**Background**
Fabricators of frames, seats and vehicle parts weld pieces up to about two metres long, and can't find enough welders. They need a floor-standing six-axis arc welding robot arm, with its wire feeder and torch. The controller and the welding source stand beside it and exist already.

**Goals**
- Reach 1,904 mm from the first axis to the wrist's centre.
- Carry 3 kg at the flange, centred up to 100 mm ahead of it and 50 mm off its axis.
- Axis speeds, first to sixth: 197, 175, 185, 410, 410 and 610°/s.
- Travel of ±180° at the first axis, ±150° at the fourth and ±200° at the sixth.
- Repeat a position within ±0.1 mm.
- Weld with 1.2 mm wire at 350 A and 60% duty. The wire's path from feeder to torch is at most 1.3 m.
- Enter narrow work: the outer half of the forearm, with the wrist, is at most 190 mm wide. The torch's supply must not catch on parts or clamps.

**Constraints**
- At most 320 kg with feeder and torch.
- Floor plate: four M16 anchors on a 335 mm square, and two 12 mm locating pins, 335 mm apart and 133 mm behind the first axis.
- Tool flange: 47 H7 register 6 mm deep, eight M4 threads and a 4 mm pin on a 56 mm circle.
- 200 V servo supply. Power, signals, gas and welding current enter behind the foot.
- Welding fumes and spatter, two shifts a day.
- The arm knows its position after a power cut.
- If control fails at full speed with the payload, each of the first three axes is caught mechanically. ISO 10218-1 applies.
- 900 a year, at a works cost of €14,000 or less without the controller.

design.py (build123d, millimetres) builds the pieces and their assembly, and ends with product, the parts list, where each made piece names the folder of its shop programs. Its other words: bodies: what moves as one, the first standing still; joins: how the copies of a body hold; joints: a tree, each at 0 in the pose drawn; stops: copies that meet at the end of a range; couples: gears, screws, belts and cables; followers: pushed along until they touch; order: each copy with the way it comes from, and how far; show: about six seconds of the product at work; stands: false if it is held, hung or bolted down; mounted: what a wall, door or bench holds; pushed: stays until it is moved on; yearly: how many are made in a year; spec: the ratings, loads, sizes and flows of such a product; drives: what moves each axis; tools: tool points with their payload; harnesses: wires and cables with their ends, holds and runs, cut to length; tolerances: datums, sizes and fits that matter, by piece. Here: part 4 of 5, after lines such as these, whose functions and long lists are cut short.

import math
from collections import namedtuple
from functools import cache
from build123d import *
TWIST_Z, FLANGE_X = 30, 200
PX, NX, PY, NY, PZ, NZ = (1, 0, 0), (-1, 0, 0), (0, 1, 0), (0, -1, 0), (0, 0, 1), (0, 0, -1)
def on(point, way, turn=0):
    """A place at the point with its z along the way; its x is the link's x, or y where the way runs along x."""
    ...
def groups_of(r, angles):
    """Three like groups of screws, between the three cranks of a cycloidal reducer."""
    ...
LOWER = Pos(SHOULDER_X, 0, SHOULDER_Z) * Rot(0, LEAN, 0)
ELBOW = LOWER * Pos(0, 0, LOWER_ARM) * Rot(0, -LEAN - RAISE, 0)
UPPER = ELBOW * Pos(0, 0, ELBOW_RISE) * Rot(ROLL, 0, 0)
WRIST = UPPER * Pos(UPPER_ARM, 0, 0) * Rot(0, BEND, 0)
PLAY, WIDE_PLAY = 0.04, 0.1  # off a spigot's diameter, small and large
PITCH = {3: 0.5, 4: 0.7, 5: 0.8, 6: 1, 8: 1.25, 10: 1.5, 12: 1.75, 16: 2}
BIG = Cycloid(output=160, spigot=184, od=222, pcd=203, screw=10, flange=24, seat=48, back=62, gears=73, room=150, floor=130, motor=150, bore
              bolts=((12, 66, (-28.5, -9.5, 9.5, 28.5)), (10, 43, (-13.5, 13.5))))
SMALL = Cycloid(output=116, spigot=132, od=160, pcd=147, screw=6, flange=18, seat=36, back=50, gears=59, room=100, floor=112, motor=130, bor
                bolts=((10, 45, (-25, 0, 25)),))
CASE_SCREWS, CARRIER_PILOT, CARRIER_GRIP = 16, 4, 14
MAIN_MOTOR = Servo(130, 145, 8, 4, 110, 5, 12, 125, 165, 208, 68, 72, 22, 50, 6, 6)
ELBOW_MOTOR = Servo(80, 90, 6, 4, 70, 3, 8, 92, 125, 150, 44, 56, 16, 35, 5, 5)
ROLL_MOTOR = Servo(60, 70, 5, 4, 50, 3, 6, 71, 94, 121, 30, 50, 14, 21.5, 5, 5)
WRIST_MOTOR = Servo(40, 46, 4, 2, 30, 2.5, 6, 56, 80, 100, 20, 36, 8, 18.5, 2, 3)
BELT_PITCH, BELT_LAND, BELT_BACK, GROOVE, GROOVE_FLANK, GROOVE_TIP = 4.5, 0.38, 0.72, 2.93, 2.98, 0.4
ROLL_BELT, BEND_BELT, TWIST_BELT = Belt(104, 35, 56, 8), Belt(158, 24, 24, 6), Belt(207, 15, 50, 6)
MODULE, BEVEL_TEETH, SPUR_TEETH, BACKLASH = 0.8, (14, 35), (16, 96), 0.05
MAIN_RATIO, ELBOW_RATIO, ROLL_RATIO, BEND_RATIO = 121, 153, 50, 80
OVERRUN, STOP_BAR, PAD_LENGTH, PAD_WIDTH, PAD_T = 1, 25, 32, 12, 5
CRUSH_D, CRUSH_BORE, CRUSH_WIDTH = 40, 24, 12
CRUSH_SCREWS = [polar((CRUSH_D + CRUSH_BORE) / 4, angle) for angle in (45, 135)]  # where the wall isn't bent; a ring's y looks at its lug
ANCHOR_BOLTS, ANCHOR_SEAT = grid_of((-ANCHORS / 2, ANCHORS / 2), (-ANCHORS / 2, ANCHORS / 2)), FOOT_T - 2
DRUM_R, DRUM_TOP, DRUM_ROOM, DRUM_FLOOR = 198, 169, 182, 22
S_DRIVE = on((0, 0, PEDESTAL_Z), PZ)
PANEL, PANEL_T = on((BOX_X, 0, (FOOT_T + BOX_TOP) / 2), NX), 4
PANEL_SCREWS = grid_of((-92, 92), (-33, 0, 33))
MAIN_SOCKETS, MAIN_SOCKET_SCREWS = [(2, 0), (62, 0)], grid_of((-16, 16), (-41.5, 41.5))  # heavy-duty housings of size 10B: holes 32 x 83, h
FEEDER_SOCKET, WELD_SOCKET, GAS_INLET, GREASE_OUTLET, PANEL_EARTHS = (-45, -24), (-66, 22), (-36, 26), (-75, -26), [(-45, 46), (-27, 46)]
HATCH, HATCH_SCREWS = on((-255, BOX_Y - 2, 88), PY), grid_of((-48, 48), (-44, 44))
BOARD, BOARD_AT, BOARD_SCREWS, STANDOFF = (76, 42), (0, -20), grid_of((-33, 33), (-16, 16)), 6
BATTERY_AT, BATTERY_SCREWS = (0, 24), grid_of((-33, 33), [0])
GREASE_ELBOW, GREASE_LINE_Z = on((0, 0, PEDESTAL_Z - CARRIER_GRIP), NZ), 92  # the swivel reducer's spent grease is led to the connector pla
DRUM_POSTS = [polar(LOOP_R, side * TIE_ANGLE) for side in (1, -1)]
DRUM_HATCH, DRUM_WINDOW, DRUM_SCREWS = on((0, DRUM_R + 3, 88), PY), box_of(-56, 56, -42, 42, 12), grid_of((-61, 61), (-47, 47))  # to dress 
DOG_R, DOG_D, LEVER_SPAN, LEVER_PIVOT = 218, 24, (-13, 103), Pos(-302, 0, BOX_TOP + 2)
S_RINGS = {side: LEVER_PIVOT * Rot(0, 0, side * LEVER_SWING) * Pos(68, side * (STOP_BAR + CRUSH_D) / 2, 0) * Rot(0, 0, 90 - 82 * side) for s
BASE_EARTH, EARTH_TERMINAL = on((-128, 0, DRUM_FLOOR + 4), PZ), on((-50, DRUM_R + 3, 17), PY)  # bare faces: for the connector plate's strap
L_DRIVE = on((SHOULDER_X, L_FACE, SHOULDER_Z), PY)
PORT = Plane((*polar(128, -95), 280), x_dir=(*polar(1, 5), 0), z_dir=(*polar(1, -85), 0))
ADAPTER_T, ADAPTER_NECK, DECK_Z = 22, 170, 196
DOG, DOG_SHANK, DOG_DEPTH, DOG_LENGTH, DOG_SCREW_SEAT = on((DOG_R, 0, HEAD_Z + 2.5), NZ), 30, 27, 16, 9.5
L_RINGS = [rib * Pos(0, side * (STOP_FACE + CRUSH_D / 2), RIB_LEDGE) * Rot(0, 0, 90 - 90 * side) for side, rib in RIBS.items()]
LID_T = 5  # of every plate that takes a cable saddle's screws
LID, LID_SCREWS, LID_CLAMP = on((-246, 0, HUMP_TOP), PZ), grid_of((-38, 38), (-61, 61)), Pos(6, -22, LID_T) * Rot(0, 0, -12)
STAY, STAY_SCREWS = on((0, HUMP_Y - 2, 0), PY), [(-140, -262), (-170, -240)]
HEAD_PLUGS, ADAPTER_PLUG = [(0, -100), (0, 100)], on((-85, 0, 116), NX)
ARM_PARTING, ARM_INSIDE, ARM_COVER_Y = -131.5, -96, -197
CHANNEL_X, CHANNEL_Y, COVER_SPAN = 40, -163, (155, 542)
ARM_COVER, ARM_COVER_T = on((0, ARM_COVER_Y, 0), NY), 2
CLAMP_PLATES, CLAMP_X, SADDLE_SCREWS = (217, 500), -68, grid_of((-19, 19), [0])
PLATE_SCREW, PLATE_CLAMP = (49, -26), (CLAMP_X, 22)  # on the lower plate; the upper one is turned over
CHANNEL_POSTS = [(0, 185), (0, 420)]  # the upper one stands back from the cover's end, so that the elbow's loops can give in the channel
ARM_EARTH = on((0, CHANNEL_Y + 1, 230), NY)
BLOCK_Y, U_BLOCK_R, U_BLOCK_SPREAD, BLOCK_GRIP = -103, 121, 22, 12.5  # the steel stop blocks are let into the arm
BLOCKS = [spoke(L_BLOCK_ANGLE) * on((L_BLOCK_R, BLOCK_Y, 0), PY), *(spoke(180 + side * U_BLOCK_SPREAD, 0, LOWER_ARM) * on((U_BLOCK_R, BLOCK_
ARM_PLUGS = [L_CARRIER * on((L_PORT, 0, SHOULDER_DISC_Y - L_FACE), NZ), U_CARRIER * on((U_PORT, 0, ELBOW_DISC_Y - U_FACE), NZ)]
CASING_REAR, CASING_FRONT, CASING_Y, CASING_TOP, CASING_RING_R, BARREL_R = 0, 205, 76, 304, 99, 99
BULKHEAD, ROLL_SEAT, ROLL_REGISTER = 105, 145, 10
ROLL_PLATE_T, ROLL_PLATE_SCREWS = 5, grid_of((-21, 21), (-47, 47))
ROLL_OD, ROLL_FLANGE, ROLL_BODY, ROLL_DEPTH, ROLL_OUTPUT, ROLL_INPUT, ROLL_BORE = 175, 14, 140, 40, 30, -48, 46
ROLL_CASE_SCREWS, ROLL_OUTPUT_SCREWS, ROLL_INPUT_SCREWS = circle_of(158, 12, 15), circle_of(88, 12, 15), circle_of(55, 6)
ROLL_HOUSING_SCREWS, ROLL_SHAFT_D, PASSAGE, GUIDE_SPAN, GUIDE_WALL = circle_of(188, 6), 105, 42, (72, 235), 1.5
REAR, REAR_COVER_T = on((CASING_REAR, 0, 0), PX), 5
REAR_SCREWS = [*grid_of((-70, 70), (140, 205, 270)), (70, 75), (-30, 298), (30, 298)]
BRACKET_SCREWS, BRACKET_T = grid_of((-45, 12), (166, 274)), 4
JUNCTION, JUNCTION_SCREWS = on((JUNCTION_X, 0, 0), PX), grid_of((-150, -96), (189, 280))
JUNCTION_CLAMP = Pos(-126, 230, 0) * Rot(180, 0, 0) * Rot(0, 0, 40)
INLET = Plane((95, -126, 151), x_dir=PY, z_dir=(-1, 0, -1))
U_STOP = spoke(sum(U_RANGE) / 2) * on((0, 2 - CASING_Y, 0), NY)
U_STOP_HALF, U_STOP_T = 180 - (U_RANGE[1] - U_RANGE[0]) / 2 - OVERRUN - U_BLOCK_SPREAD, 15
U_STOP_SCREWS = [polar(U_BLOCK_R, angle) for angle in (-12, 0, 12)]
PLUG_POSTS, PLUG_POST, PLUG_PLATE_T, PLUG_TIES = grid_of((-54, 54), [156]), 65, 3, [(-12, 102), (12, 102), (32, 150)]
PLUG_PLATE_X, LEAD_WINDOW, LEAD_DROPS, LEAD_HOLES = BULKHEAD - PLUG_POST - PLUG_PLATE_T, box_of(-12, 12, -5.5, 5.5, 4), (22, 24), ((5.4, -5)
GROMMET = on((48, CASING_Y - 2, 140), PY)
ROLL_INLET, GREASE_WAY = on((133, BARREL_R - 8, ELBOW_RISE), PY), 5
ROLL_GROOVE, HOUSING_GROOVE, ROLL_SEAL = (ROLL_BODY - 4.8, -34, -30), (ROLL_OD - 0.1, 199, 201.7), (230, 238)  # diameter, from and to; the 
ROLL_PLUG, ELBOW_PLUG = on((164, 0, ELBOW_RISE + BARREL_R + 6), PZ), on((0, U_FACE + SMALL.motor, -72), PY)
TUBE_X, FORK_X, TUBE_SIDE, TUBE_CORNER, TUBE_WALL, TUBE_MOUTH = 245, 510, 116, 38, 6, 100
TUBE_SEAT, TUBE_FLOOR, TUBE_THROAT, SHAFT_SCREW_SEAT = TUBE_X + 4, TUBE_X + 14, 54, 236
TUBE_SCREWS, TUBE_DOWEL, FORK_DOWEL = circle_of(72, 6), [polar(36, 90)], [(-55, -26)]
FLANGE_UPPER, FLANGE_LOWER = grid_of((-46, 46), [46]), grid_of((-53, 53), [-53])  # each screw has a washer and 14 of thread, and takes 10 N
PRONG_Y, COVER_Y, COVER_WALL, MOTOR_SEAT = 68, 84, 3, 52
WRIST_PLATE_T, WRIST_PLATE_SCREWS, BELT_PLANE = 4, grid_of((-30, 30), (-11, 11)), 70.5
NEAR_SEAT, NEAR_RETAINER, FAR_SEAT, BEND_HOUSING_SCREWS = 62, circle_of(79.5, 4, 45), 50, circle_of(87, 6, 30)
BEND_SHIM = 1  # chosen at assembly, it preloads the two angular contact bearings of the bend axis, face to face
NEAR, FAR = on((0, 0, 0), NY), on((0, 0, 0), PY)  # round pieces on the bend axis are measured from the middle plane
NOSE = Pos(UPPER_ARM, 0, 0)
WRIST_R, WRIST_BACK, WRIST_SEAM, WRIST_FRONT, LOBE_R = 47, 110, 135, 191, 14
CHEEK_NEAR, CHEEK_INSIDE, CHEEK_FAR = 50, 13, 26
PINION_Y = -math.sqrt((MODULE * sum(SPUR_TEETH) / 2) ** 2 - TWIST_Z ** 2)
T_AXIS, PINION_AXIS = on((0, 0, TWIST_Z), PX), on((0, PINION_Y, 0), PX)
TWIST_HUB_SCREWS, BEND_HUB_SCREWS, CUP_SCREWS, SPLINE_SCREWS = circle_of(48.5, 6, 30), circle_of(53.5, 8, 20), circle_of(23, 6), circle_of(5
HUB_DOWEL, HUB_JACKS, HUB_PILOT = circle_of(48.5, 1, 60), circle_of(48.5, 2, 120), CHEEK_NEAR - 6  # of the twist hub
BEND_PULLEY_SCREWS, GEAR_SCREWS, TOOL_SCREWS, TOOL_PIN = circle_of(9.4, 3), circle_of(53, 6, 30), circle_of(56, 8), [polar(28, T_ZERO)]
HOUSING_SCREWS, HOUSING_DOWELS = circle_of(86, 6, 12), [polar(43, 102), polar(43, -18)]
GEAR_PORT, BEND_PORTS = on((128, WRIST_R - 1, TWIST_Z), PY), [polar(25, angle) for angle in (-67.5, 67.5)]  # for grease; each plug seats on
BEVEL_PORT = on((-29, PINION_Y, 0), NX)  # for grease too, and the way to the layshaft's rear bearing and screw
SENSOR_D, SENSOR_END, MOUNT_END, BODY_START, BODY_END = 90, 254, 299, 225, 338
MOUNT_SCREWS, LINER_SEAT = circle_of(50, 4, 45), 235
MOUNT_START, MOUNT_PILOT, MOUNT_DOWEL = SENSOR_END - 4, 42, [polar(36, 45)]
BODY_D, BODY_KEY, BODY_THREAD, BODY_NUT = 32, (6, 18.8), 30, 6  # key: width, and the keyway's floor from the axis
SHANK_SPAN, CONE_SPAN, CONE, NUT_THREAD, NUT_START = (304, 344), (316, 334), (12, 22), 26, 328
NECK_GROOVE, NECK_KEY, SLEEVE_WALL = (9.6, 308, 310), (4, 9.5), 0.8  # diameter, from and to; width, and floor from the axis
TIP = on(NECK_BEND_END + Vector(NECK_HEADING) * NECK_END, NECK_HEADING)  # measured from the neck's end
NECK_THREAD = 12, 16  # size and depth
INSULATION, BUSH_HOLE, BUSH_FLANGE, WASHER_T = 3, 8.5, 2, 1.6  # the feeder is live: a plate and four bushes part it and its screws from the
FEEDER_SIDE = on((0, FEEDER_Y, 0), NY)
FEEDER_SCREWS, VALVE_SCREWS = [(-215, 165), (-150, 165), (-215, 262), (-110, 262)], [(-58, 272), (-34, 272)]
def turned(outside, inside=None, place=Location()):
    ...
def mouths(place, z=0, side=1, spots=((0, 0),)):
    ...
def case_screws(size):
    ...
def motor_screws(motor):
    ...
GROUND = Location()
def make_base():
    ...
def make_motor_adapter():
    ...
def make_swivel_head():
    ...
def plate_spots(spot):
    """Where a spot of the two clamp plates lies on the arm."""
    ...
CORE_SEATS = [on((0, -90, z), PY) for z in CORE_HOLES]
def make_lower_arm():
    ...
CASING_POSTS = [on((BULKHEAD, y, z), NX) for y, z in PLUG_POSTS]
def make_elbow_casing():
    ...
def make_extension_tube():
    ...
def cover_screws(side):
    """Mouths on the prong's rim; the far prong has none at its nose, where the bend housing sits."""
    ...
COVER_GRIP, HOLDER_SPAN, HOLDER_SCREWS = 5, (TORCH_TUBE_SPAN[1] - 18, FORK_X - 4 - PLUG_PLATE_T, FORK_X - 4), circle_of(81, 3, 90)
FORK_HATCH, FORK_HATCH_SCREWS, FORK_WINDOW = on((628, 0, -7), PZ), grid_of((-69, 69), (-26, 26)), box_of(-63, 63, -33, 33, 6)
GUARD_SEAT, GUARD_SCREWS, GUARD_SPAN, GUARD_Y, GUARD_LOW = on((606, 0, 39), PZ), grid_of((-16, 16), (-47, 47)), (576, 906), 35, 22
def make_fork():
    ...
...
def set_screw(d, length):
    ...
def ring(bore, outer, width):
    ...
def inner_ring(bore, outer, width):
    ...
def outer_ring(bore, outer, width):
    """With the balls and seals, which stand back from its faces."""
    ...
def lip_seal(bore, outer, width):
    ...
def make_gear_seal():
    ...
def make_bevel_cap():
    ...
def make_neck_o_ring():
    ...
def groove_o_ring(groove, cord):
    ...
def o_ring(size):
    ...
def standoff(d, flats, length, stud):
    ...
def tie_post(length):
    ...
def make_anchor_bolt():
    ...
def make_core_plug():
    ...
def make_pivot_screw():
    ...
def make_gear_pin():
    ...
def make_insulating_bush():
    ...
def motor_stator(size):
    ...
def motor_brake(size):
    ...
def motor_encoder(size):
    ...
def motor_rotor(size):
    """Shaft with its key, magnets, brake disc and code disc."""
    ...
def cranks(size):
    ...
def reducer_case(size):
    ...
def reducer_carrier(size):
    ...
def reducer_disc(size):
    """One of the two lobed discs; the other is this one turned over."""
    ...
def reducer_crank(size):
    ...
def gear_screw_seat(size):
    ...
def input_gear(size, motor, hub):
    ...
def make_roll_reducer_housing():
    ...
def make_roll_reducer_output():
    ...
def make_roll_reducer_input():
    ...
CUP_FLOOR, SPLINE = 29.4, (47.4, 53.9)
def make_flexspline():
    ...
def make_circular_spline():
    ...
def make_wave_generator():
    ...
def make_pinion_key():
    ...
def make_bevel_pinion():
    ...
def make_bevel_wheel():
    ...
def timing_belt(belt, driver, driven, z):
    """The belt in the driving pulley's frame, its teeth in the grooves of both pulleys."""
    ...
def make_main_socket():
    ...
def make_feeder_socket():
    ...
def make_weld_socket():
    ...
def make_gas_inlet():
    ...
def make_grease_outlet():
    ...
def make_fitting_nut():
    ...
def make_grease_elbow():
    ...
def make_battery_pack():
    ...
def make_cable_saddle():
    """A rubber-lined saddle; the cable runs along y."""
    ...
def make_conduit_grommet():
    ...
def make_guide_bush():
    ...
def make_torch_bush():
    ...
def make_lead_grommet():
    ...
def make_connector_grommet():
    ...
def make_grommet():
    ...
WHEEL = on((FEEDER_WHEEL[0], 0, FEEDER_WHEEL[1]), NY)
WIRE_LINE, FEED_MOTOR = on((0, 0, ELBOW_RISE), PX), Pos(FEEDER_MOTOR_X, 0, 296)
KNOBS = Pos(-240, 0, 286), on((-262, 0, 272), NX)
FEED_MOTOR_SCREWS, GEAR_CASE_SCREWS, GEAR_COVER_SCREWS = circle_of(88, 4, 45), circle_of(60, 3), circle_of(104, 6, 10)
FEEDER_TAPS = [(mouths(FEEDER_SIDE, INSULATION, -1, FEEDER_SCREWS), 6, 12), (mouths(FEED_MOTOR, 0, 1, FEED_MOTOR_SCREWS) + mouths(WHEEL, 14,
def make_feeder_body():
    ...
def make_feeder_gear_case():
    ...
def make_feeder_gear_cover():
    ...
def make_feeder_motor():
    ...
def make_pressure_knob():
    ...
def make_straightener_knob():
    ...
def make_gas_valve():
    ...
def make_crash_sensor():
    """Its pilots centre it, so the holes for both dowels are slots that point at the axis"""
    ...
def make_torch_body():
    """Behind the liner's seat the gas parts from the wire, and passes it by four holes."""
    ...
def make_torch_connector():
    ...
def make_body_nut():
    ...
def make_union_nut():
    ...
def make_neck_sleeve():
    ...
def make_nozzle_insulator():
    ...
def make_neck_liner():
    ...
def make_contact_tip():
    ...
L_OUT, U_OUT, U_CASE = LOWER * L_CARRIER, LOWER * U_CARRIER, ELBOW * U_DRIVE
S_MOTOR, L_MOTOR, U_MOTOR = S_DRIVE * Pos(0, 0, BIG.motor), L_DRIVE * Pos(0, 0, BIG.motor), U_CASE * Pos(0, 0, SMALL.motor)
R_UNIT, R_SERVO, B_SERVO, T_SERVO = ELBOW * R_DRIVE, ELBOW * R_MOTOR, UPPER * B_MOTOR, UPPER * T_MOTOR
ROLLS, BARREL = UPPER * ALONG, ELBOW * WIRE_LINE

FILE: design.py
PRONG_NEAR, PRONG_FAR, HUB_NEAR, HUB_FAR = UPPER * NOSE * NEAR, UPPER * NOSE * FAR, WRIST * NEAR, WRIST * FAR
TOOL, TORCH_END, COVER_FACE = WRIST * T_AXIS, WRIST * TIP, LOWER * ARM_COVER
# Each gear is turned so that a tooth meets a gap of its mate.
MESH = math.degrees(math.atan2(TWIST_Z, -PINION_Y))
PINION_TURN = (MESH + ((MESH + 180) % (360 / SPUR_TEETH[1]) - 180 / SPUR_TEETH[1]) * SPUR_TEETH[1] / SPUR_TEETH[0]) % (360 / SPUR_TEETH[0])
BEVEL_TURN = (180 - PINION_TURN) % (360 / BEVEL_TEETH[1]) * BEVEL_TEETH[1] / BEVEL_TEETH[0] - 180 / BEVEL_TEETH[0]
LAYSHAFT, T_INPUT = WRIST * PINION_AXIS * Rot(0, 0, PINION_TURN), HUB_NEAR * Rot(0, 0, BEVEL_TURN)
PULLEY_FACES = [*(mouths(motor, MOTOR_SEAT - TOOTH_SPAN[1], -1)[0] for motor in (B_SERVO, T_SERVO)), *(shaft * Pos(0, 0, TOOTH_SPAN[1]) for shaft in (T_INPUT, PRONG_FAR))]
PLATE_TOP = ARM_COVER_T + LID_T
JUNCTION_LID = ELBOW * JUNCTION * Pos(0, 0, -LID_T)
SADDLES = [LID * LID_CLAMP, *mouths(COVER_FACE, PLATE_TOP, 1, plate_spots(PLATE_CLAMP)), JUNCTION_LID * JUNCTION_CLAMP]
CONDUIT_GROMMETS = [PORT.offset(-1).location, ELBOW * INLET.offset(-4).location]
ANCHOR_SEATS = mouths(GROUND, ANCHOR_SEAT, 1, ANCHOR_BOLTS)
EARTH_SEATS, LUG_T = [*mouths(PANEL, 0, -1, PANEL_EARTHS[:1]), LOWER * ARM_EARTH, *mouths(PANEL, 0, -1, PANEL_EARTHS[1:]), BASE_EARTH], 0.8
BOARD_SEAT, BATTERY_SEAT = mouths(HATCH, 0, -1, [BOARD_AT, BATTERY_AT])
B688, B6800, B6902, B6811, B6812 = (8, 16, 5), (10, 19, 5), (15, 28, 7), (55, 72, 9), (60, 78, 10)
SPACER = (8.1, 10.5, 6)  # bears on inner rings only: it takes the pull of the twist pulley's screw
INPUT_SPACER = (*SPACER[:2], 9.5)  # takes the wave generator's thrust toward the cup to the small bearing; chosen at assembly for 0.1 of end play
SHIMS = {"Bevel": (*SPACER[:2], BEVEL_SHIM), "Flange": (60.1, 65.5, FLANGE_SHIM), "Bend": (67, 71.8, BEND_SHIM)}
PADS = [LOWER * BLOCKS[k] * on((0, side * STOP_BAR / 2, STOP_BAR - PAD_WIDTH / 2), (0, side, 0)) for k, side in ((0, -1), (0, 1), (1, -1), (2, 1))]
CRUSH_SEATS = [*S_RINGS.values(), *L_RINGS]
FORK_SEATS = mouths(ROLLS, FORK_X + 14, 1, FLANGE_UPPER) + mouths(ROLLS, FORK_X - 14, -1, FLANGE_LOWER)
LEAD_GROMMETS = [BARREL * Pos(0, -LEAD_DROPS[0], PLUG_PLATE_X + PLUG_PLATE_T / 2), ROLLS * Pos(0, -LEAD_DROPS[1], sum(HOLDER_SPAN[1:]) / 2)]
FEEDER_SEATS = mouths(ELBOW * FEEDER_SIDE, -BRACKET_T, -1, FEEDER_SCREWS)
SMALL_BEARINGS = [PRONG_FAR * Pos(0, 0, 20), HUB_NEAR * Pos(0, 0, 49), HUB_NEAR * Pos(0, 0, 60), LAYSHAFT * Pos(0, 0, PINION_BEARINGS[0])]
LARGE_BEARINGS = [PRONG_FAR * Pos(0, 0, FAR_SEAT - 20), *(TOOL * Pos(0, 0, x) for x in FLANGE_BEARINGS)]


def at(places, piece):
    return [place * piece for place in places]


def discs(size, *places):
    return [seat for place in places for seat in mouths(place, size.flange + 0.2) + mouths(place, size.seat - 0.2, -1)]


def carrier_screws(size, row, *places):
    return [seat for place in places for seat in mouths(place, -CARRIER_GRIP, -1, groups_of(*size.bolts[row][1:]))]


if __name__ == "__main__":
    assembly = Compound(children=[
        GROUND * make_base(),  # Base-1
        *at(ANCHOR_SEATS, make_anchor_bolt()),  # Anchor bolt
        PANEL * make_connector_plate(),  # Connector plate-1
        *at(mouths(PANEL, PANEL_T, 1, MAIN_SOCKETS), make_main_socket()),  # Main socket
        *at(mouths(PANEL, PANEL_T, 1, [FEEDER_SOCKET]), make_feeder_socket()),  # Feeder socket
        *at(mouths(PANEL, PANEL_T, 1, [WELD_SOCKET]), make_weld_socket()),  # Weld socket
        *at(mouths(PANEL, PANEL_T, 1, [GAS_INLET]), make_gas_inlet()),  # Gas inlet
        *at(mouths(PANEL, PANEL_T, 1, [GREASE_OUTLET]), make_grease_outlet()),  # Grease outlet
        *at(mouths(PANEL, 0, -1, [GAS_INLET, GREASE_OUTLET]), make_fitting_nut()),  # Fitting nut
        GREASE_ELBOW * make_grease_elbow(),  # Grease elbow-1
        *at([seat * Pos(0, 0, LUG_T) for seat in EARTH_SEATS], ring(4.3, 9, 1)),  # Earth washer
        *at([seat * Pos(0, 0, LUG_T + 1) for seat in EARTH_SEATS], cap_screw(4, 8)),  # Earth screw
        EARTH_TERMINAL * ring(8.4, 16, WASHER_T),  # Earth terminal washer-1
        EARTH_TERMINAL * Pos(0, 0, WASHER_T) * ring(8.4, 18, 2),  # Earth terminal spring washer-1
        EARTH_TERMINAL * Pos(0, 0, WASHER_T + 2) * cap_screw(8, 16),  # Earth terminal screw-1
        *at(mouths(PANEL, PANEL_T + 4, 1, SOCKET_SCREWS), cap_screw(4, 8)),  # Socket screw
        DRUM_HATCH * make_drum_cover(),  # Drum cover-1
        Pos(0, 0, DRUM_FLOOR) * make_floor_liner(),  # Floor liner-1
        GROUND * make_wall_liner(),  # Wall liner-1
        LEVER_PIVOT * make_stop_lever(),  # Stop lever-1
        LEVER_PIVOT * make_pivot_screw(),  # Pivot screw-1
        *at(PADS, make_stop_pad()),  # Stop pad
        *at(CRUSH_SEATS, make_crush_ring()),  # Crush ring
        *at([screw for seat in CRUSH_SEATS for screw in mouths(seat, CRUSH_WIDTH, 1, CRUSH_SCREWS)], button_screw(3, 20)),  # Crush ring screw
        HATCH * make_battery_plate(),  # Battery plate-1
        *at(mouths(BOARD_SEAT, 0, 1, BOARD_SCREWS), standoff(3, 5.5, STANDOFF, 3)),  # Board standoff
        BOARD_SEAT * Pos(0, 0, STANDOFF) * make_battery_board(),  # Battery board-1
        BATTERY_SEAT * make_battery_pack(),  # Battery pack-1
        *at(mouths(BOARD_SEAT, STANDOFF + BOARD_T, 1, BOARD_SCREWS) + mouths(BATTERY_SEAT, 2, 1, BATTERY_SCREWS) + mouths(PRONG_NEAR, NEAR_SEAT + 1.5, 1, NEAR_RETAINER), button_screw(3, 6)),  # Button screw
        *at(mouths(GROUND, DRUM_FLOOR, 1, DRUM_POSTS) + mouths(GROUND, DECK_Z, -1, DRUM_POSTS), tie_post(44)),  # Long tie post
        *at(mouths(COVER_FACE, ARM_COVER_Y - CHANNEL_Y - 1, 1, CHANNEL_POSTS), tie_post(30)),  # Short tie post

        GROUND * make_swivel_head(),  # Swivel head-1
        DOG * make_stop_dog(),  # Stop dog-1
        DOG * Pos(0, 0, DOG_SCREW_SEAT) * cap_screw(6, 45),  # Dog screw-1
        S_DRIVE * make_motor_adapter(),  # Motor adapter-1
        *at([S_DRIVE, L_DRIVE], reducer_case(BIG)),  # Main reducer case
        *at([S_DRIVE, L_OUT], reducer_carrier(BIG)),  # Main reducer carrier
        *at(discs(BIG, S_DRIVE, L_OUT), reducer_disc(BIG)),  # Main reducer disc
        *at(mouths(S_DRIVE, 0, 1, cranks(BIG)) + mouths(L_OUT, 0, 1, cranks(BIG)), reducer_crank(BIG)),  # Main reducer crank
        *at([S_DRIVE, L_DRIVE], input_gear(BIG, MAIN_MOTOR, 42)),  # Main input gear
        *at([S_DRIVE, L_DRIVE], o_ring(BIG)),  # Main O-ring
        *at(mouths(S_DRIVE, BIG.floor + 1) + mouths(L_DRIVE, BIG.floor + 1), lip_seal(42, 60, 12.5)),  # Main shaft seal
        *at(mouths(S_DRIVE, BIG.flange, -1, case_screws(BIG)), cap_screw(10, 65)),  # Swivel case screw
        *at(mouths(L_DRIVE, BIG.flange, -1, case_screws(BIG)), cap_screw(10, 40)),  # Shoulder case screw
        *at(carrier_screws(BIG, 0, S_DRIVE, L_OUT), cap_screw(12, 30)),  # Outer carrier screw
        *at(carrier_screws(BIG, 1, S_DRIVE, L_OUT), cap_screw(10, 30)),  # Inner carrier screw
        *at([S_MOTOR, L_MOTOR], motor_stator(MAIN_MOTOR)),  # Main motor stator
        *at([S_MOTOR, L_MOTOR], motor_rotor(MAIN_MOTOR)),  # Main motor rotor
        *at([S_MOTOR, L_MOTOR], motor_brake(MAIN_MOTOR)),  # Main motor brake
        *at([S_MOTOR, L_MOTOR], motor_encoder(MAIN_MOTOR)),  # Main motor encoder
        *at([seat for motor in (S_MOTOR, L_MOTOR) for seat in mouths(motor, MAIN_MOTOR.flange, 1, motor_screws(MAIN_MOTOR))], cap_screw(8, 25)),  # Main motor screw
        *at(mouths(S_DRIVE, gear_screw_seat(BIG), -1) + mouths(L_DRIVE, gear_screw_seat(BIG), -1), cap_screw(6, 40)),  # Main gear screw
        *at([S_DRIVE * ADAPTER_PLUG, *mouths(L_MOTOR, 0, 1, HEAD_PLUGS), *(LOWER * port for port in ARM_PLUGS), ELBOW * ELBOW_PLUG, ELBOW * ROLL_PLUG, ELBOW * ROLL_INLET], set_screw(10, 8)),  # Grease plug
        *at(CONDUIT_GROMMETS, make_conduit_grommet()),  # Conduit grommet
        LID * make_head_lid(),  # Head lid-1
        STAY * make_cable_stay(),  # Cable stay-1
        *at(mouths(PANEL, PANEL_T, 1, PANEL_SCREWS) + mouths(HATCH, PANEL_T, 1, HATCH_SCREWS) + mouths(LID, LID_T, 1, LID_SCREWS) + mouths(DRUM_HATCH, PANEL_T, 1, DRUM_SCREWS), cap_screw(5, 12)),  # Plate screw
        *at(mouths(STAY, CABLE_STAY.thickness, 1, STAY_SCREWS), cap_screw(6, 14)),  # Stay screw

        LOWER * make_lower_arm(),  # Lower arm-1
        *at([LOWER * seat for seat in CORE_SEATS], make_core_plug()),  # Core plug
        *at([LOWER * seat for seat in BLOCKS], make_stop_block()),  # Stop block
        *at([LOWER * seat * Pos(0, 0, BLOCK_GRIP) for seat in BLOCKS], cap_screw(12, 30)),  # Stop block screw
        COVER_FACE * make_arm_cover(),  # Arm cover-1
        COVER_FACE * Pos(0, CLAMP_PLATES[0], ARM_COVER_T) * make_lower_clamp_plate(),  # Lower clamp plate-1

        COVER_FACE * Pos(0, CLAMP_PLATES[1], ARM_COVER_T) * make_upper_clamp_plate(),  # Upper clamp plate-1
        *at(SADDLES, make_cable_saddle()),  # Cable saddle
        *at(mouths(COVER_FACE, PLATE_TOP, 1, plate_spots(PLATE_SCREW)) + [saddle * Pos(*SADDLE_SCREWS[1], 2) for saddle in SADDLES[1:3]], cap_screw(5, 16)),  # Clamp plate screw
        *at(mouths(SADDLES[0], 2, 1, SADDLE_SCREWS) + [saddle * Pos(*SADDLE_SCREWS[0], 2) for saddle in SADDLES[1:3]] + mouths(SADDLES[3], 2, 1, SADDLE_SCREWS), cap_screw(5, 8)),  # Saddle screw

        ELBOW * make_elbow_casing(),  # Elbow casing-1
        ELBOW * U_STOP * make_elbow_stop(),  # Elbow stop-1
        *at(mouths(ELBOW * U_STOP, U_STOP_T, 1, U_STOP_SCREWS), cap_screw(10, 30)),  # Elbow stop screw
        U_CASE * reducer_case(SMALL),  # Elbow reducer case-1
        U_OUT * reducer_carrier(SMALL),  # Elbow reducer carrier-1
        *at(discs(SMALL, U_OUT), reducer_disc(SMALL)),  # Elbow reducer disc
        *at(mouths(U_OUT, 0, 1, cranks(SMALL)), reducer_crank(SMALL)),  # Elbow reducer crank
        U_CASE * input_gear(SMALL, ELBOW_MOTOR, 28),  # Elbow input gear-1
        U_CASE * o_ring(SMALL),  # Elbow O-ring-1
        U_CASE * Pos(0, 0, SMALL.floor + 4) * lip_seal(28, 40, 7),  # Elbow shaft seal-1
        *at(mouths(U_CASE, SMALL.flange, -1, case_screws(SMALL)), cap_screw(6, 30)),  # Elbow case screw
        *at(carrier_screws(SMALL, 0, U_OUT), cap_screw(10, 25)),  # Elbow carrier screw
        U_MOTOR * motor_stator(ELBOW_MOTOR),  # Elbow motor stator-1
        U_MOTOR * motor_rotor(ELBOW_MOTOR),  # Elbow motor rotor-1
        U_MOTOR * motor_brake(ELBOW_MOTOR),  # Elbow motor brake-1
        U_MOTOR * motor_encoder(ELBOW_MOTOR),  # Elbow motor encoder-1
        *at(mouths(U_MOTOR, ELBOW_MOTOR.flange, 1, motor_screws(ELBOW_MOTOR)), cap_screw(6, 18)),  # Elbow motor screw
        *at(mouths(U_CASE, gear_screw_seat(SMALL), -1), cap_screw(5, 45)),  # Elbow gear screw
        ELBOW * GROMMET * make_grommet(),  # Grommet-1
        R_UNIT * make_roll_reducer_housing(),  # Roll reducer housing-1
        ROLLS * Pos(0, 0, ROLL_SEAT) * make_roll_reducer_output(),  # Roll reducer output-1
        R_UNIT * make_roll_reducer_input(),  # Roll reducer input-1
        *at(mouths(R_UNIT, ROLL_FLANGE, 1, ROLL_CASE_SCREWS), cap_screw(6, 25)),  # Roll case screw
        R_UNIT * make_roll_pulley(),  # Roll pulley-1
        *at(mouths(R_UNIT, ROLL_PULLEY.end, -1, ROLL_INPUT_SCREWS), cap_screw(4, 18)),  # Roll pulley screw
        R_SERVO * motor_stator(ROLL_MOTOR),  # Roll motor stator-1
        R_SERVO * motor_rotor(ROLL_MOTOR),  # Roll motor rotor-1
        R_SERVO * motor_brake(ROLL_MOTOR),  # Roll motor brake-1
        R_SERVO * motor_encoder(ROLL_MOTOR),  # Roll motor encoder-1
        R_SERVO * Pos(0, 0, -ROLL_PLATE_T) * make_roll_motor_plate(),  # Roll motor plate-1
        *at(mouths(R_SERVO, ROLL_MOTOR.flange, 1, motor_screws(ROLL_MOTOR)), cap_screw(5, 12)),  # Roll motor screw
        *at(mouths(R_SERVO, -ROLL_PLATE_T, -1, ROLL_PLATE_SCREWS) + mouths(R_SERVO, -23.5, -1), cap_screw(5, 12)),  # Roll plate screw
        R_SERVO * make_roll_motor_pulley(),  # Roll motor pulley-1
        *at(mouths(R_SERVO, -22, -1), ring(5.3, 20, 1.5)),  # Roll pulley washer
        R_SERVO * timing_belt(ROLL_BELT, R_SERVO, R_UNIT, -15.75),  # Roll belt-1
        BARREL * make_roll_housing(),  # Roll housing-1
        R_UNIT * groove_o_ring(ROLL_GROOVE, 3),  # Roll O-ring-1
        BARREL * groove_o_ring(HOUSING_GROOVE, 2),  # Housing O-ring-1
        BARREL * Pos(0, 0, ROLL_SEAL[0]) * lip_seal(ROLL_SHAFT_D - WIDE_PLAY, 125, 8),  # Roll seal-1
        *at(mouths(BARREL, CASING_FRONT + 8, 1, ROLL_HOUSING_SCREWS), cap_screw(5, 16)),  # Roll housing screw
        ELBOW * REAR * Pos(0, 0, -REAR_COVER_T) * make_rear_cover(),  # Rear cover-1
        *at(mouths(ELBOW * REAR, -REAR_COVER_T, -1, REAR_SCREWS), cap_screw(5, 14)),  # Rear cover screw
        mouths(BARREL, CASING_REAR - REAR_COVER_T, -1)[0] * make_torch_bush(),  # Torch bush-1
        *at([ELBOW * post for post in CASING_POSTS], standoff(5, 10, PLUG_POST, 8)),  # Plug post
        ELBOW * REAR * Pos(0, 0, PLUG_PLATE_X) * make_plug_plate(),  # Plug plate-1
        *at(mouths(ELBOW * REAR, PLUG_PLATE_X, -1, PLUG_POSTS), cap_screw(5, 12)),  # Plug plate screw
        JUNCTION_LID * make_junction_cover(),  # Junction cover-1
        *at(mouths(JUNCTION_LID, 0, -1, JUNCTION_SCREWS), cap_screw(4, 12)),  # Junction screw

        ROLLS * make_roll_shaft(),  # Roll shaft-1
        *at(mouths(ROLLS, SHAFT_SCREW_SEAT, 1, ROLL_OUTPUT_SCREWS), cap_screw(6, 70)),  # Roll shaft screw
        *at(mouths(ROLLS, TUBE_SEAT - 8, 1, TUBE_DOWEL), turned((0, 6, 16))),  # Tube dowel
        ROLLS * make_guide_tube(),  # Guide tube-1
        ROLLS * Pos(0, 0, GUIDE_SPAN[0]) * make_guide_bush(),  # Guide bush-1
        UPPER * make_extension_tube(),  # Extension tube-1
        *at(mouths(ROLLS, TUBE_FLOOR, 1, TUBE_SCREWS), ring(8.4, 16, WASHER_T)),  # Tube washer
        *at(mouths(ROLLS, TUBE_FLOOR + WASHER_T, 1, TUBE_SCREWS), cap_screw(8, 25)),  # Tube screw
        UPPER * make_fork(),  # Fork-1
        *at(FORK_SEATS, ring(6.4, 12, WASHER_T)),  # Fork washer
        *at([seat * Pos(0, 0, WASHER_T) for seat in FORK_SEATS], cap_screw(6, 30)),  # Fork screw
        ROLLS * make_tube_holder(),  # Tube holder-1
        *at(mouths(ROLLS, HOLDER_SPAN[1], -1, HOLDER_SCREWS), cap_screw(4, 12)),  # Holder screw
        ROLLS * make_torch_tube(),  # Torch tube-1
        *at(LEAD_GROMMETS, make_lead_grommet()),  # Lead grommet
        UPPER * FORK_HATCH * make_hatch_lid(),  # Hatch lid-1
        *at(mouths(UPPER * FORK_HATCH, HATCH_LID.thickness, 1, FORK_HATCH_SCREWS), button_screw(3, 6)),  # Hatch screw
        UPPER * make_near_cover(),  # Near cover-1
        UPPER * make_far_cover(),  # Far cover-1
        *at([UPPER * seat * Pos(0, 0, COVER_GRIP) for side in (-1, 1) for seat in cover_screws(side)], cap_screw(4, 12)),  # Cover screw
        UPPER * make_cable_guard(),  # Cable guard-1
        *at(mouths(UPPER * GUARD_SEAT, COVER_GRIP, 1, GUARD_SCREWS), cap_screw(4, 12)),  # Guard screw
        *at([B_SERVO, T_SERVO], motor_stator(WRIST_MOTOR)),  # Wrist motor stator
        *at([B_SERVO, T_SERVO], motor_rotor(WRIST_MOTOR)),  # Wrist motor rotor
        *at([B_SERVO, T_SERVO], motor_brake(WRIST_MOTOR)),  # Wrist motor brake
        *at([B_SERVO, T_SERVO], motor_encoder(WRIST_MOTOR)),  # Wrist motor encoder
        *at(mouths(B_SERVO, -WRIST_PLATE_T) + mouths(T_SERVO, -WRIST_PLATE_T), make_wrist_motor_plate()),  # Wrist motor plate
        *at([seat for motor in (B_SERVO, T_SERVO) for seat in mouths(motor, WRIST_MOTOR.flange, 1, motor_screws(WRIST_MOTOR))], cap_screw(4, 10)),  # Wrist motor screw
        *at([seat for motor in (B_SERVO, T_SERVO) for seat in mouths(motor, -WRIST_PLATE_T, -1, WRIST_PLATE_SCREWS)], cap_screw(4, 12)),  # Wrist plate screw
        B_SERVO * make_bend_motor_pulley(),  # Bend motor pulley-1
        T_SERVO * make_twist_motor_pulley(),  # Twist motor pulley-1
        PULLEY_FACES[0] * make_bend_motor_flange(),  # Bend motor flange-1
        PULLEY_FACES[1] * make_twist_motor_flange(),  # Twist motor flange-1
        PULLEY_FACES[2] * make_twist_flange(),  # Twist flange-1
        PULLEY_FACES[3] * make_bend_flange(),  # Bend flange-1
        *at([face * Pos(0, 0, FLANGE_T) for face in PULLEY_FACES[:3]], button_screw(3, 12)),  # Pulley screw
        B_SERVO * timing_belt(BEND_BELT, B_SERVO, PRONG_FAR, MOTOR_SEAT - BELT_PLANE),  # Bend belt-1
        T_SERVO * timing_belt(TWIST_BELT, T_SERVO, T_INPUT, MOTOR_SEAT - BELT_PLANE),  # Twist belt-1
        PRONG_FAR * make_bend_housing(),  # Bend housing-1
        *at(mouths(PRONG_FAR, FAR_SEAT + 5, 1, BEND_HOUSING_SCREWS), cap_screw(4, 12)),  # Bend housing screw
        PRONG_FAR * make_circular_spline(),  # Circular spline-1
        *at(mouths(PRONG_FAR, SPLINE[0], -1, SPLINE_SCREWS), cap_screw(3, 12)),  # Spline screw
        PRONG_FAR * make_bend_shaft(),  # Bend shaft-1
        PRONG_FAR * make_wave_generator(),  # Wave generator-1
        SMALL_BEARINGS[0] * Pos(0, 0, B688[2]) * ring(*INPUT_SPACER),  # Input spacer-1
        PRONG_FAR * make_bend_pulley(),  # Bend pulley-1
        *at(mouths(PULLEY_FACES[3], FLANGE_T, 1, BEND_PULLEY_SCREWS), button_screw(3, 16)),  # Bend pulley screw
        PRONG_FAR * from_side(7.5, 37.5)[0] * set_screw(3, 4),  # Hub set screw-1
        PRONG_FAR * Pos(0, 0, 56) * inner_ring(*B6902),  # Input bearing inner-1
        PRONG_FAR * Pos(0, 0, 56) * outer_ring(*B6902),  # Input bearing outer-1
        *at(SMALL_BEARINGS, inner_ring(*B688)),  # Small bearing inner
        *at(SMALL_BEARINGS, outer_ring(*B688)),  # Small bearing outer
        *at(LARGE_BEARINGS, inner_ring(*B6812)),  # Large bearing inner
        *at(LARGE_BEARINGS, outer_ring(*B6812)),  # Large bearing outer
        PRONG_NEAR * Pos(0, 0, NEAR_BEARING) * inner_ring(*B6811),  # Near bearing inner-1
        PRONG_NEAR * Pos(0, 0, NEAR_BEARING) * outer_ring(*B6811),  # Near bearing outer-1
        PRONG_NEAR * Pos(0, 0, NEAR_SEAT - BEND_SHIM) * ring(*SHIMS["Bend"]),  # Bend shim-1
        PRONG_NEAR * Pos(0, 0, NEAR_SEAT) * make_bearing_retainer(),  # Bearing retainer-1

        WRIST * make_wrist_body(),  # Wrist body-1
        *at([WRIST * GEAR_PORT, *mouths(PRONG_FAR, 60.5, 1, BEND_PORTS)], button_screw(6, 6)),  # Wrist grease plug
        WRIST * BEVEL_PORT * set_screw(20, 10),  # Layshaft plug-1
        HUB_FAR * make_bend_hub(),  # Bend hub-1
        HUB_FAR * make_flexspline(),  # Flexspline-1
        *at(mouths(HUB_FAR, CUP_FLOOR, 1, CUP_SCREWS), cap_screw(4, 10)),  # Flexspline screw
        HUB_NEAR * make_twist_hub(),  # Twist hub-1
        *at(mouths(HUB_NEAR, CHEEK_NEAR - 4.5, 1, HUB_DOWEL), turned((0, 3, 8))),  # Hub dowel
        HUB_NEAR * Pos(0, 0, CHEEK_INSIDE) * make_bevel_cap(),  # Bevel cap-1
        *at(mouths(HUB_FAR, 40, 1, BEND_HUB_SCREWS) + mouths(HUB_NEAR, NEAR_SEAT, 1, TWIST_HUB_SCREWS), cap_screw(3, 20)),  # Hub screw
        T_INPUT * Pos(0, 0, -PINION_Y) * make_bevel_pinion(),  # Bevel pinion-1
        T_INPUT * make_pinion_key(),  # Pinion key-1
        T_INPUT * make_twist_pulley(),  # Twist pulley-1
        LAYSHAFT * make_bevel_wheel(),  # Bevel wheel-1
        *at(mouths(LAYSHAFT, WHEEL_SPAN[0], -1), ring(3.2, 12, 1)),  # Wheel washer
        *at(mouths(LAYSHAFT, WHEEL_SPAN[0] - 1, -1), cap_screw(3, 8)),  # Wheel screw
        *at([SMALL_BEARINGS[k] * Pos(0, 0, -BEVEL_SHIM) for k in (3, 1)], ring(*SHIMS["Bevel"])),  # Bevel shim
        SMALL_BEARINGS[1] * Pos(0, 0, B688[2]) * ring(*SPACER),  # Bearing spacer-1
        LAYSHAFT * make_pinion_shaft(),  # Pinion shaft-1
        LAYSHAFT * Pos(0, 0, PINION_BEARINGS[1]) * inner_ring(*B6800),  # Pinion bearing inner-1
        LAYSHAFT * Pos(0, 0, PINION_BEARINGS[1]) * outer_ring(*B6800),  # Pinion bearing outer-1
        TOOL * make_cable_retainer(),  # Cable retainer-1
        TOOL * Pos(0, 0, GEAR_SEAL) * make_gear_seal(),  # Gear seal-1
        WRIST * make_output_housing(),  # Output housing-1
        *at(mouths(TOOL, WRIST_SEAM - 5, 1, HOUSING_DOWELS) + mouths(TOOL, FLANGE_X - 5, 1, TOOL_PIN) + mouths(ROLLS, FORK_X - 5, 1, FORK_DOWEL) + mouths(TOOL, SENSOR_END - 5, 1, MOUNT_DOWEL), turned((0, 4, 10))),  # Dowel
        *at(mouths(TOOL, WRIST_FRONT, 1, HOUSING_SCREWS), cap_screw(4, 65)),  # Output housing screw
        TOOL * Pos(0, 0, WRIST_FRONT - 7) * lip_seal(65, 78, 6),  # Flange seal-1
        TOOL * make_flange_shaft(),  # Flange shaft-1
        TOOL * make_output_gear(),  # Output gear-1
        TOOL * make_split_gear(),  # Split gear-1
        *at([TOOL * seat * on((0, -SPRING_FITTED / 2, 0), PY) for seat in SPRING_SEATS], make_gear_spring()),  # Gear spring
        *at(mouths(TOOL, GEAR_SPAN[0], 1, GEAR_PIN), make_gear_pin()),  # Gear pin
        TOOL * Pos(0, 0, HUB_END) * ring(*SHIMS["Flange"]),  # Flange shim-1
        *at(mouths(TOOL, GEAR_SCREW_SEAT, -1, GEAR_SCREWS), cap_screw(4, 18)),  # Output gear screw

        TOOL * make_crash_sensor(),  # Crash sensor-1
        *at(mouths(TOOL, FLANGE_X + 6, 1, TOOL_SCREWS[::2]), cap_screw(4, 12)),  # Sensor screw
        TOOL * make_torch_mount(),  # Torch mount-1
        *at(mouths(TOOL, MOUNT_END - 22, 1, MOUNT_SCREWS), cap_screw(4, 30)),  # Mount screw
        TOOL * make_torch_body(),  # Torch body-1
        TOOL * make_torch_connector(),  # Torch connector-1
        TOOL * make_connector_grommet(),  # Connector grommet-1
        TOOL * Pos(0, 0, MOUNT_START - BODY_NUT) * make_body_nut(),  # Body nut-1
        WRIST * make_torch_neck(),  # Torch neck-1
        TOOL * make_neck_shank(),  # Neck shank-1
        TOOL * Pos(0, 0, sum(NECK_GROOVE[1:]) / 2) * make_neck_o_ring(),  # Neck O-ring-1
        TOOL * make_union_nut(),  # Union nut-1
        WRIST * make_neck_sleeve(),  # Neck sleeve-1
        WRIST * make_neck_liner(),  # Neck liner-1
        TORCH_END * make_tip_holder(),  # Tip holder-1
        TORCH_END * make_contact_tip(),  # Contact tip-1
        TORCH_END * make_nozzle_insulator(),  # Nozzle insulator-1
        TORCH_END * make_gas_nozzle(),  # Gas nozzle-1
        ELBOW * make_feeder_bracket(),  # Feeder bracket-1
        *at(mouths(ELBOW * REAR, BRACKET_X, -1, BRACKET_SCREWS), cap_screw(5, 10)),  # Bracket screw
        ELBOW * make_feeder_body(),  # Feeder body-1
        ELBOW * make_feeder_gear_case(),  # Feeder gear case-1
        ELBOW * make_feeder_gear_cover(),  # Feeder gear cover-1
        ELBOW * FEED_MOTOR * make_feeder_motor(),  # Feeder motor-1
        *at(mouths(ELBOW * FEED_MOTOR, 4, 1, FEED_MOTOR_SCREWS) + mouths(ELBOW * WHEEL, 18, 1, GEAR_CASE_SCREWS) + mouths(ELBOW * WHEEL, 33, 1, GEAR_COVER_SCREWS), cap_screw(4, 12)),  # Feeder case screw
        ELBOW * KNOBS[0] * make_pressure_knob(),  # Pressure knob-1
        ELBOW * KNOBS[1] * make_straightener_knob(),  # Straightener knob-1
        ELBOW * FEEDER_SIDE * make_insulating_plate(),  # Insulating plate-1
        *at(FEEDER_SEATS, make_insulating_bush()),  # Insulating bush
        *at([seat * Pos(0, 0, BUSH_FLANGE) for seat in FEEDER_SEATS], ring(6.4, 12, WASHER_T)),  # Feeder washer
        *at([seat * Pos(0, 0, BUSH_FLANGE + WASHER_T) for seat in FEEDER_SEATS], cap_screw(6, 20)),  # Feeder screw
        ELBOW * make_gas_valve(),  # Gas valve-1
        *at(mouths(ELBOW * FEEDER_SIDE, -BRACKET_T, -1, VALVE_SCREWS), cap_screw(4, 10)),  # Valve screw
    ])


# ================================================================ the pieces
BLUE, ZINC, IRON, ALLOY, BAR, STEEL = "#1e74f0 paint", "zinc steel", "cast iron", "aluminium A356", "aluminium 6061-T6", "steel DC01"


def made(material, finish, *names):
    return {name: {"folder": name.lower().replace(" ", "_"), "material": material, "finish": finish} for name in names}


def bought(name, material, finish, grams=None, threads=(), **more):
    return {"bought": name, "material": material, "finish": finish, **({"grams": grams} if grams else {}), **({"threads": threads} if threads else {}), **more}


def point(place, x=0, y=0, z=0):
    return [round(v, 4) for v in (place * Pos(x, y, z)).position]


def way(place, x=0, y=0, z=1):
    return [round(v, 7) for v in ((place * Pos(x, y, z)).position - place.position).normalized()]


def threads(seats, d, depth, male=False, pitch=0):
    return [{"male": male, "d": d, "pitch": pitch or PITCH[d], "from": point(seat), "to": point(seat, z=-depth)} for seat in seats]


def servo_pieces(name, size, rating, grams):
    unit = f"AC servo motor 200 V {rating} and absolute encoder"
    return {f"{name} motor stator": bought(unit, "steel and copper", "black paint", round(0.56 * grams)),
            f"{name} motor rotor": bought(unit, "steel and magnets", "bright steel", round(0.24 * grams), threads(from_below(-size.out, [(0, 0)]), size.end_screw, 2.5 * size.end_screw + 2)),
            f"{name} motor brake": bought(unit, "steel and copper", "#b9b398 paint", round(0.16 * grams)),
            f"{name} motor encoder": bought(unit, "aluminium", "black plastic", round(0.04 * grams))}


def reducer_pieces(name, size, unit):
    taps = [t for m, r, angles in size.bolts for t in threads(from_below(0, groups_of(r, angles)), m, size.flange - 4)]
    return {f"{name} reducer case": bought(unit, "alloy steel", "blackened steel"), f"{name} reducer carrier": bought(unit, "alloy steel", "grey steel", threads=taps),
            **{f"{name} {part}": bought(unit, "alloy steel", "ground steel") for part in ("reducer disc", "reducer crank", "input gear")}}


# Cap screws are of class 12.9. The earth screws have spring washers; all others go in with thread lock, and plugs and carrier faces with liquid gasket; neither is among the joins
CAP_SCREWS = {
    "M3x8": ["Wheel"], "M3x12": ["Spline"], "M3x20": ["Hub"], "M4x8": ["Socket", "Earth"], "M4x10": ["Flexspline", "Wrist motor", "Valve"],
    "M4x12": ["Cover", "Junction", "Wrist plate", "Bend housing", "Sensor", "Feeder case", "Holder", "Guard"], "M4x18": ["Roll pulley", "Output gear"], "M4x30": ["Mount"], "M4x65": ["Output housing"],
    "M5x8": ["Saddle"], "M5x10": ["Bracket"], "M5x12": ["Plate", "Roll motor", "Roll plate", "Plug plate"], "M5x14": ["Rear cover"], "M5x16": ["Clamp plate", "Roll housing"], "M5x45": ["Elbow gear"],
    "M6x14": ["Stay"], "M6x18": ["Elbow motor"], "M6x20": ["Feeder"], "M6x25": ["Roll case"], "M6x30": ["Elbow case", "Fork"], "M6x40": ["Main gear"], "M6x45": ["Dog"], "M6x70": ["Roll shaft"],
    "M8x16": ["Earth terminal"], "M8x25": ["Main motor", "Tube"], "M10x25": ["Elbow carrier"], "M10x30": ["Inner carrier", "Elbow stop"], "M10x40": ["Shoulder case"], "M10x65": ["Swivel case"],
    "M12x30": ["Outer carrier", "Stop block"]}
PAINTED_SCREWS = ("Outer carrier", "Inner carrier", "Elbow carrier", "Cover", "Fork", "Junction")
ROLL_UNIT = f"hollow strain wave reducer with crossed roller bearing, grease hole and output register, size 40, ratio {ROLL_RATIO}, 137 N m"
BEND_UNIT = f"strain wave reducer set with inward hub, size 17, ratio {BEND_RATIO}, 22 N m"
FEEDER_UNIT = "four-roll wire feeder 24 V 60 W, 1.5 to 22 m/min"
TORCH_UNIT = "insulated MIG torch body 350 A, air cooled, keyed, with rotary connector for current, gas, wire and two signals"
PIECES = {
    **made(IRON, BLUE, "Base", "Swivel head", "Lower arm", "Motor adapter"),
    **made(ALLOY, BLUE, "Elbow casing", "Extension tube", "Fork", "Near cover", "Far cover", "Cable guard", "Wrist body", "Output housing"),
    **made(BAR, BLUE, "Roll housing"), **made(BAR, "black anodised", "Torch mount"), **made("stainless steel 304", BLUE, "Crush ring"),
    **made("aluminium 7075-T6", "aluminium", "Bend housing", "Roll motor pulley", "Roll pulley", "Bend motor pulley", "Bend pulley", "Twist motor pulley", "Twist pulley"),
    **made("steel C45", "bright steel", "Roll shaft", "Bend hub", "Twist hub", "Bend shaft"), **made("steel C45", "blackened steel", "Flange shaft"),
    **made("alloy steel 42CrMo4", "bright steel", "Pinion shaft", "Output gear", "Split gear"), **made("stainless steel 304", "stainless steel", "Guide tube"),
    **made("acetal (POM)", "black plastic", "Cable retainer"), **made("copper", "copper", "Torch neck", "Neck shank"), **made("brass C360", "brass", "Tip holder"),
    **made("phenolic laminate", "black plastic", "Insulating plate", "Torch tube", "Tube holder"), **made("copper", "chrome", "Gas nozzle"), **made("FR4", "green", "Battery board"),
    **made("PET", "white plastic", "Floor liner", "Wall liner"), **made(STEEL, BLUE, "Battery plate", "Drum cover", "Arm cover", "Rear cover", "Hatch lid"),
    **made(STEEL, ZINC, "Bend motor flange", "Bend flange", "Twist motor flange", "Twist flange", "Plug plate"),
    **made(STEEL, ZINC, "Connector plate", "Head lid", "Junction cover", "Lower clamp plate", "Upper clamp plate", "Roll motor plate", "Wrist motor plate", "Bearing retainer"),
    **made("structural steel S355", ZINC, "Cable stay", "Feeder bracket", "Stop lever", "Stop block", "Elbow stop"),
    **made("rubber", "black rubber", "Stop pad"), **made("spring steel", "bright steel", "Gear spring"),  # the pads are of urethane rubber, 95 Shore A
    **made("alloy steel 42CrMo4", "blackened steel", "Stop dog"),  # bar as sold, quenched and tempered to about 30 HRC
    **servo_pieces("Main", MAIN_MOTOR, "2 kW, 9.5 N m at 2000 rpm, 4000 rpm at most, with 24 V brake of 19.6 N m", 10400),
    **servo_pieces("Elbow", ELBOW_MOTOR, "750 W, 2.39 N m at 3000 rpm, 6000 rpm at most, with 24 V brake of 3.2 N m", 3300),
    **servo_pieces("Roll", ROLL_MOTOR, "400 W, 1.27 N m at 3000 rpm, 6000 rpm at most, with 24 V brake of 1.27 N m", 1700),
    **servo_pieces("Wrist", WRIST_MOTOR, "100 W, 0.32 N m at 3000 rpm, 6000 rpm at most, with 24 V brake of 0.32 N m", 700),
    **reducer_pieces("Main", BIG, f"cycloidal reducer with main bearings, {MAIN_RATIO} to 1, 1225 N m"),
    **reducer_pieces("Elbow", SMALL, f"cycloidal reducer with main bearings, {ELBOW_RATIO} to 1, 412 N m"),

    "Roll reducer housing": bought(ROLL_UNIT, "alloy steel", "grey steel", 5236),
    "Roll reducer output": bought(ROLL_UNIT, "bearing steel", "bright steel", 1540, threads(from_top(ROLL_OUTPUT, ROLL_OUTPUT_SCREWS), 6, 11)),
    "Roll reducer input": bought(ROLL_UNIT, "alloy steel", "bright steel", 660, threads(from_below(ROLL_INPUT, ROLL_INPUT_SCREWS), 4, 7)),
    "Flexspline": bought(BEND_UNIT, "alloy steel", "bright steel"), "Circular spline": bought(BEND_UNIT, "alloy steel", "grey steel"),
    "Wave generator": bought(BEND_UNIT, "alloy steel", "bright steel", threads=threads(from_side(9, 37.5), 3, 5)),
    # The gear maker laps its stock pair, and finishes the shank and the hub to drawing
    "Bevel pinion": bought("stock bevel pinion with shank, module 0.8, 14 teeth, hardened and lapped", "alloy steel", "blackened steel", threads=threads(from_top(71.7 + PINION_Y, [(0, 0)]), 3, 10)),
    "Bevel wheel": bought("stock bevel gear, module 0.8, 35 teeth, hardened and lapped, its bore with a flat", "alloy steel", "blackened steel"),
    **{f"{name} belt": bought(f"timing belt S4.5M, 4.5 mm pitch, {belt.width} wide, endless, {math.ceil(belt.teeth * BELT_PITCH)} long, {belt.teeth} teeth", "rubber", "black rubber", flexible=True)
       for name, belt in (("Roll", ROLL_BELT), ("Bend", BEND_BELT), ("Twist", TWIST_BELT))},
    **{f"{name} bearing {side}": bought("sealed ball bearing %s C3, %d x %d x %d" % (number, *size), "bearing steel", "ground steel") for side in ("inner", "outer")
       for name, number, size in (("Small", 688, B688), ("Pinion", 6800, B6800), ("Input", 6902, B6902))},
    **{f"{name} bearing {side}": bought("sealed angular contact ball bearing %s, %d x %d x %d" % (number, *size), "bearing steel", "ground steel") for side in ("inner", "outer")
       for name, number, size in (("Near", 71811, B6811), ("Large", 71812, B6812))},
    **{f"{name} shim": bought("shim ring %g x %g x %g, chosen from a set in steps of 0.01" % size, "steel", "bright steel") for name, size in SHIMS.items()},
    "Gear seal": bought("thin rotary shaft seal 45 x 52 x 4, type G, nbr", "rubber NBR", "black rubber"), "Neck O-ring": bought("O-ring 9 x 1.5, fkm", "rubber FKM", "black rubber"),
    **{f"{name} seal": bought(f"rotary shaft seal {size}, type A, nbr", "rubber NBR", "black rubber")
       for name, size in (("Main shaft", "42 x 60 x 12.5"), ("Elbow shaft", "28 x 40 x 7"), ("Roll", "105 x 125 x 8"), ("Flange", "65 x 78 x 6"))},
    **{f"{name} O-ring": bought(f"O-ring {size}, nbr", "rubber NBR", "black rubber") for name, size in (("Main", "179 x 3"), ("Elbow", "127 x 3"), ("Roll", "135 x 3"), ("Housing", "174 x 2"))},
    "Bevel cap": bought("bore sealing cap 42 x 5, nbr on steel", "rubber NBR", "black rubber"),
    **{f"{name} screw": {"bought": f"ISO4762 {size}", **({"finish": BLUE} if name in PAINTED_SCREWS else {})} for size, names in CAP_SCREWS.items() for name in names},
    **{f"{name} screw": {"bought": f"ISO7380 M3x{length}"} for name, length in (("Button", 6), ("Hatch", 6), ("Pulley", 12), ("Bend pulley", 16), ("Crush ring", 20))},
    "Hub set screw": {"bought": "ISO4026 M3x4"}, "Hub dowel": {"bought": "ISO2338 3x8"}, "Fork washer": {"bought": "ISO7089 M6", "finish": BLUE}, "Earth terminal washer": {"bought": "ISO7089 M8"},
    "Earth washer": bought("conical spring washer DIN6796 4.3 x 9 x 1", "spring steel", ZINC), "Earth terminal spring washer": bought("conical spring washer DIN6796 8.4 x 18 x 2", "spring steel", ZINC),
    "Wrist grease plug": {"bought": "ISO7380 M6x6"}, "Tube washer": {"bought": "ISO7089 M8"}, "Feeder washer": {"bought": "ISO7089 M6"},
    "Tube dowel": {"bought": "ISO2338 6x16"}, "Gear pin": bought("slotted spring pin ISO 8752 2 x 8, heavy duty", "spring steel", "oiled spring steel"),
    "Pivot screw": bought("shoulder screw 10 x 6, M8", "alloy steel", "blackened steel", threads=threads([GROUND], 8, 13, True)),
    "Insulating bush": bought("insulating shoulder bush 6.2 x 8 x 6, flange 18 x 2", "phenolic laminate", "black plastic"),
    "Layshaft plug": bought("taper screw plug DIN906 M20x1.5, steel, hexagon socket 10", "steel", BLUE, threads=threads([GROUND], 20, 10, True, 1.5)),
    "Dowel": {"bought": "ISO2338 4x10"}, "Anchor bolt": bought("floor anchor bolt 16 mm, hexagon head and washer", "steel", "blackened steel"),
    "Grease plug": bought("taper screw plug DIN906 M10x1, steel, hexagon socket 5", "steel", ZINC, threads=threads([GROUND], 10, 8, True, 1)),
    "Wheel washer": bought("large washer 3.2 x 12 x 1", "steel", ZINC), "Roll pulley washer": bought("large washer 5.3 x 20 x 1.5", "steel", ZINC),
    "Bearing spacer": bought("ground spacer sleeve %g x %g x %g" % SPACER, "steel", "bright steel"), "Pinion key": bought("parallel key 2 x 2 x 6, round ends", "steel", "bright steel"),
    "Input spacer": bought("ground spacer sleeve %g x %g x %g, chosen from a set in steps of 0.1" % INPUT_SPACER, "steel", "bright steel"),
    "Core plug": bought("cup plug DIN443 45", "steel", BLUE),
    **{f"{name} tie post": bought(f"round standoff 10 x {length}, M6 stud, hexagon socket", "steel", ZINC, threads=threads([GROUND], 6, 8, True)) for name, length in (("Long", 44), ("Short", 30))},
    "Board standoff": bought("hexagon standoff M3 x 6, male and female", "brass", "brass", threads=threads([GROUND], 3, 3, True) + threads(from_top(STANDOFF, [(0, 0)]), 3, 5.2)),
    "Main socket": bought("heavy-duty modular bulkhead socket 10B with coding pins, 42 crimp contacts, 250 V, 16 A for the main motors and 10 A for the rest", "aluminium", "grey paint", 180),
    "Feeder socket": bought("M23 flange socket, 12 pins", "brass", "nickel", 60), "Weld socket": bought("insulated welding current socket 50-70, 400 A", "brass", "black plastic", 140),
    "Gas inlet": bought("bulkhead hose fitting M12x1 for 6 mm hose", "brass", "brass", threads=threads([GROUND], 12, 12, True, 1)),
    "Grease outlet": bought("bulkhead hose fitting M12x1 for 6 mm hose, with screw cap", "brass", "brass", threads=threads([GROUND], 12, 12, True, 1)),
    "Fitting nut": bought("lock nut M12x1, 17 across flats", "brass", "brass", threads=threads(from_top(5, [(0, 0)]), 12, 5, pitch=1)),
    "Grease elbow": bought("swivel elbow hose fitting M10x1 for 6 mm hose", "brass", "brass", threads=threads([GROUND], 10, 8, True, 1)),
    "Battery pack": bought("lithium primary battery pack 3.6 V 5.2 Ah with leads and lugs", "plastic", "black plastic", 55),
    "Cable saddle": bought("saddle clamp 20 mm, rubber-lined steel, M5", "steel", ZINC, 22), "Grommet": bought("rubber grommet 16 in 28", "rubber", "black rubber"),
    "Conduit grommet": bought("slit cable entry grommet 62 x 36, two holes of 27", "rubber", "black rubber"), "Torch bush": bought("flanged plastic guide bush 25 x 30 x 10", "PA6", "black plastic"),
    "Lead grommet": bought("slit strain relief grommet 24 x 11, holes of 5.4 and 7", "rubber", "black rubber"), "Connector grommet": bought("soft rubber ring 20 in 42", "silicone", "black rubber"),
    "Plug post": bought(f"hexagon standoff M5 x {PLUG_POST}, male and female", "steel", ZINC, threads=threads([GROUND], 5, 8, True) + threads(from_top(PLUG_POST, [(0, 0)]), 5, 12)),
    "Guide bush": bought("push-on end bush for 45 mm tube", "rubber", "black rubber"),
    "Crash sensor": bought("torch crash sensor 24 V, hollow, with break contact", "aluminium", "#e4e2dc paint", 650, threads(from_top(SENSOR_END, MOUNT_SCREWS), 4, 10)),
    "Torch body": bought(TORCH_UNIT, "brass and phenolic", "black plastic", 340, threads(mouths(GROUND, BODY_END), NUT_THREAD, BODY_END - NUT_START + 1, True, FINE_PITCH)
                         + threads(mouths(GROUND, MOUNT_START + 2), BODY_THREAD, BODY_NUT + 4, True, FINE_PITCH)),
    "Torch connector": bought(TORCH_UNIT, "brass and phenolic", "black plastic", 220),
    "Body nut": bought("slotted ring nut M30x1, 40 x 6", "steel", ZINC, threads=threads(mouths(GROUND, BODY_NUT), BODY_THREAD, BODY_NUT, pitch=FINE_PITCH)),
    "Union nut": bought("insulated union nut M26x1 for torch necks", "brass and phenolic", "black plastic", 40, threads(mouths(GROUND, NUT_START, -1), NUT_THREAD, BODY_END - NUT_START + 1, pitch=FINE_PITCH)),
    "Neck sleeve": bought("insulating sleeve 16 x 0.8, glass braid in silicone, 4 kV, 250 C", "silicone", "black rubber"),
    "Nozzle insulator": bought("screw-on MIG nozzle insulator 400 A, glass-mica between brass threads and shell, 500 C", "brass and mica", "brass", 30,
                               threads(mouths(GROUND, 30), 18, 14, True, FINE_PITCH) + threads(mouths(GROUND, 30), 12, 16, pitch=FINE_PITCH)),
    "Neck liner": bought("wound steel wire liner 4 x 1.6 for 1.2 mm welding wire", "spring steel", "bright steel", flexible=True),
    "Contact tip": bought("contact tip M6 for 1.2 mm wire", "copper", "copper", threads=threads(from_top(56, [(0, 0)]), 6, 8, True)),
    "Feeder body": bought(FEEDER_UNIT, "aluminium", "aluminium", 1700, [t for tap in FEEDER_TAPS for t in threads(*tap)]),
    "Feeder gear case": bought(FEEDER_UNIT, "plastic", "black plastic", 450, threads(mouths(WHEEL, 28, 1, GEAR_COVER_SCREWS), 4, 9)),
    "Feeder gear cover": bought(FEEDER_UNIT, "aluminium", "#b9bdb4 paint", 200),
    "Feeder motor": bought(FEEDER_UNIT, "steel and copper", "black paint", 2100),
    **{f"{name} knob": bought(FEEDER_UNIT, "steel and plastic", "black plastic", grams, threads([GROUND], 8, 10, True)) for name, grams in (("Pressure", 60), ("Straightener", 20))},
    "Gas valve": bought("solenoid gas valve 24 V 6 W", "brass", "#3a3f45 paint", 260, threads(mouths(FEEDER_SIDE, 0, -1, VALVE_SCREWS), 4, 9)),
}
PIECES["Torch neck"]["threads"] = threads([TIP], *NECK_THREAD, pitch=FINE_PITCH)
for name, sizes in (("Tip holder", TIP_HOLDER), ("Gas nozzle", GAS_NOZZLE)):
    PIECES[name]["threads"] = [{"male": t.male, "d": t.d, "pitch": FINE_PITCH, "from": [0, 0, t.mouth], "to": [0, 0, t.end]} for t in sizes.threads]
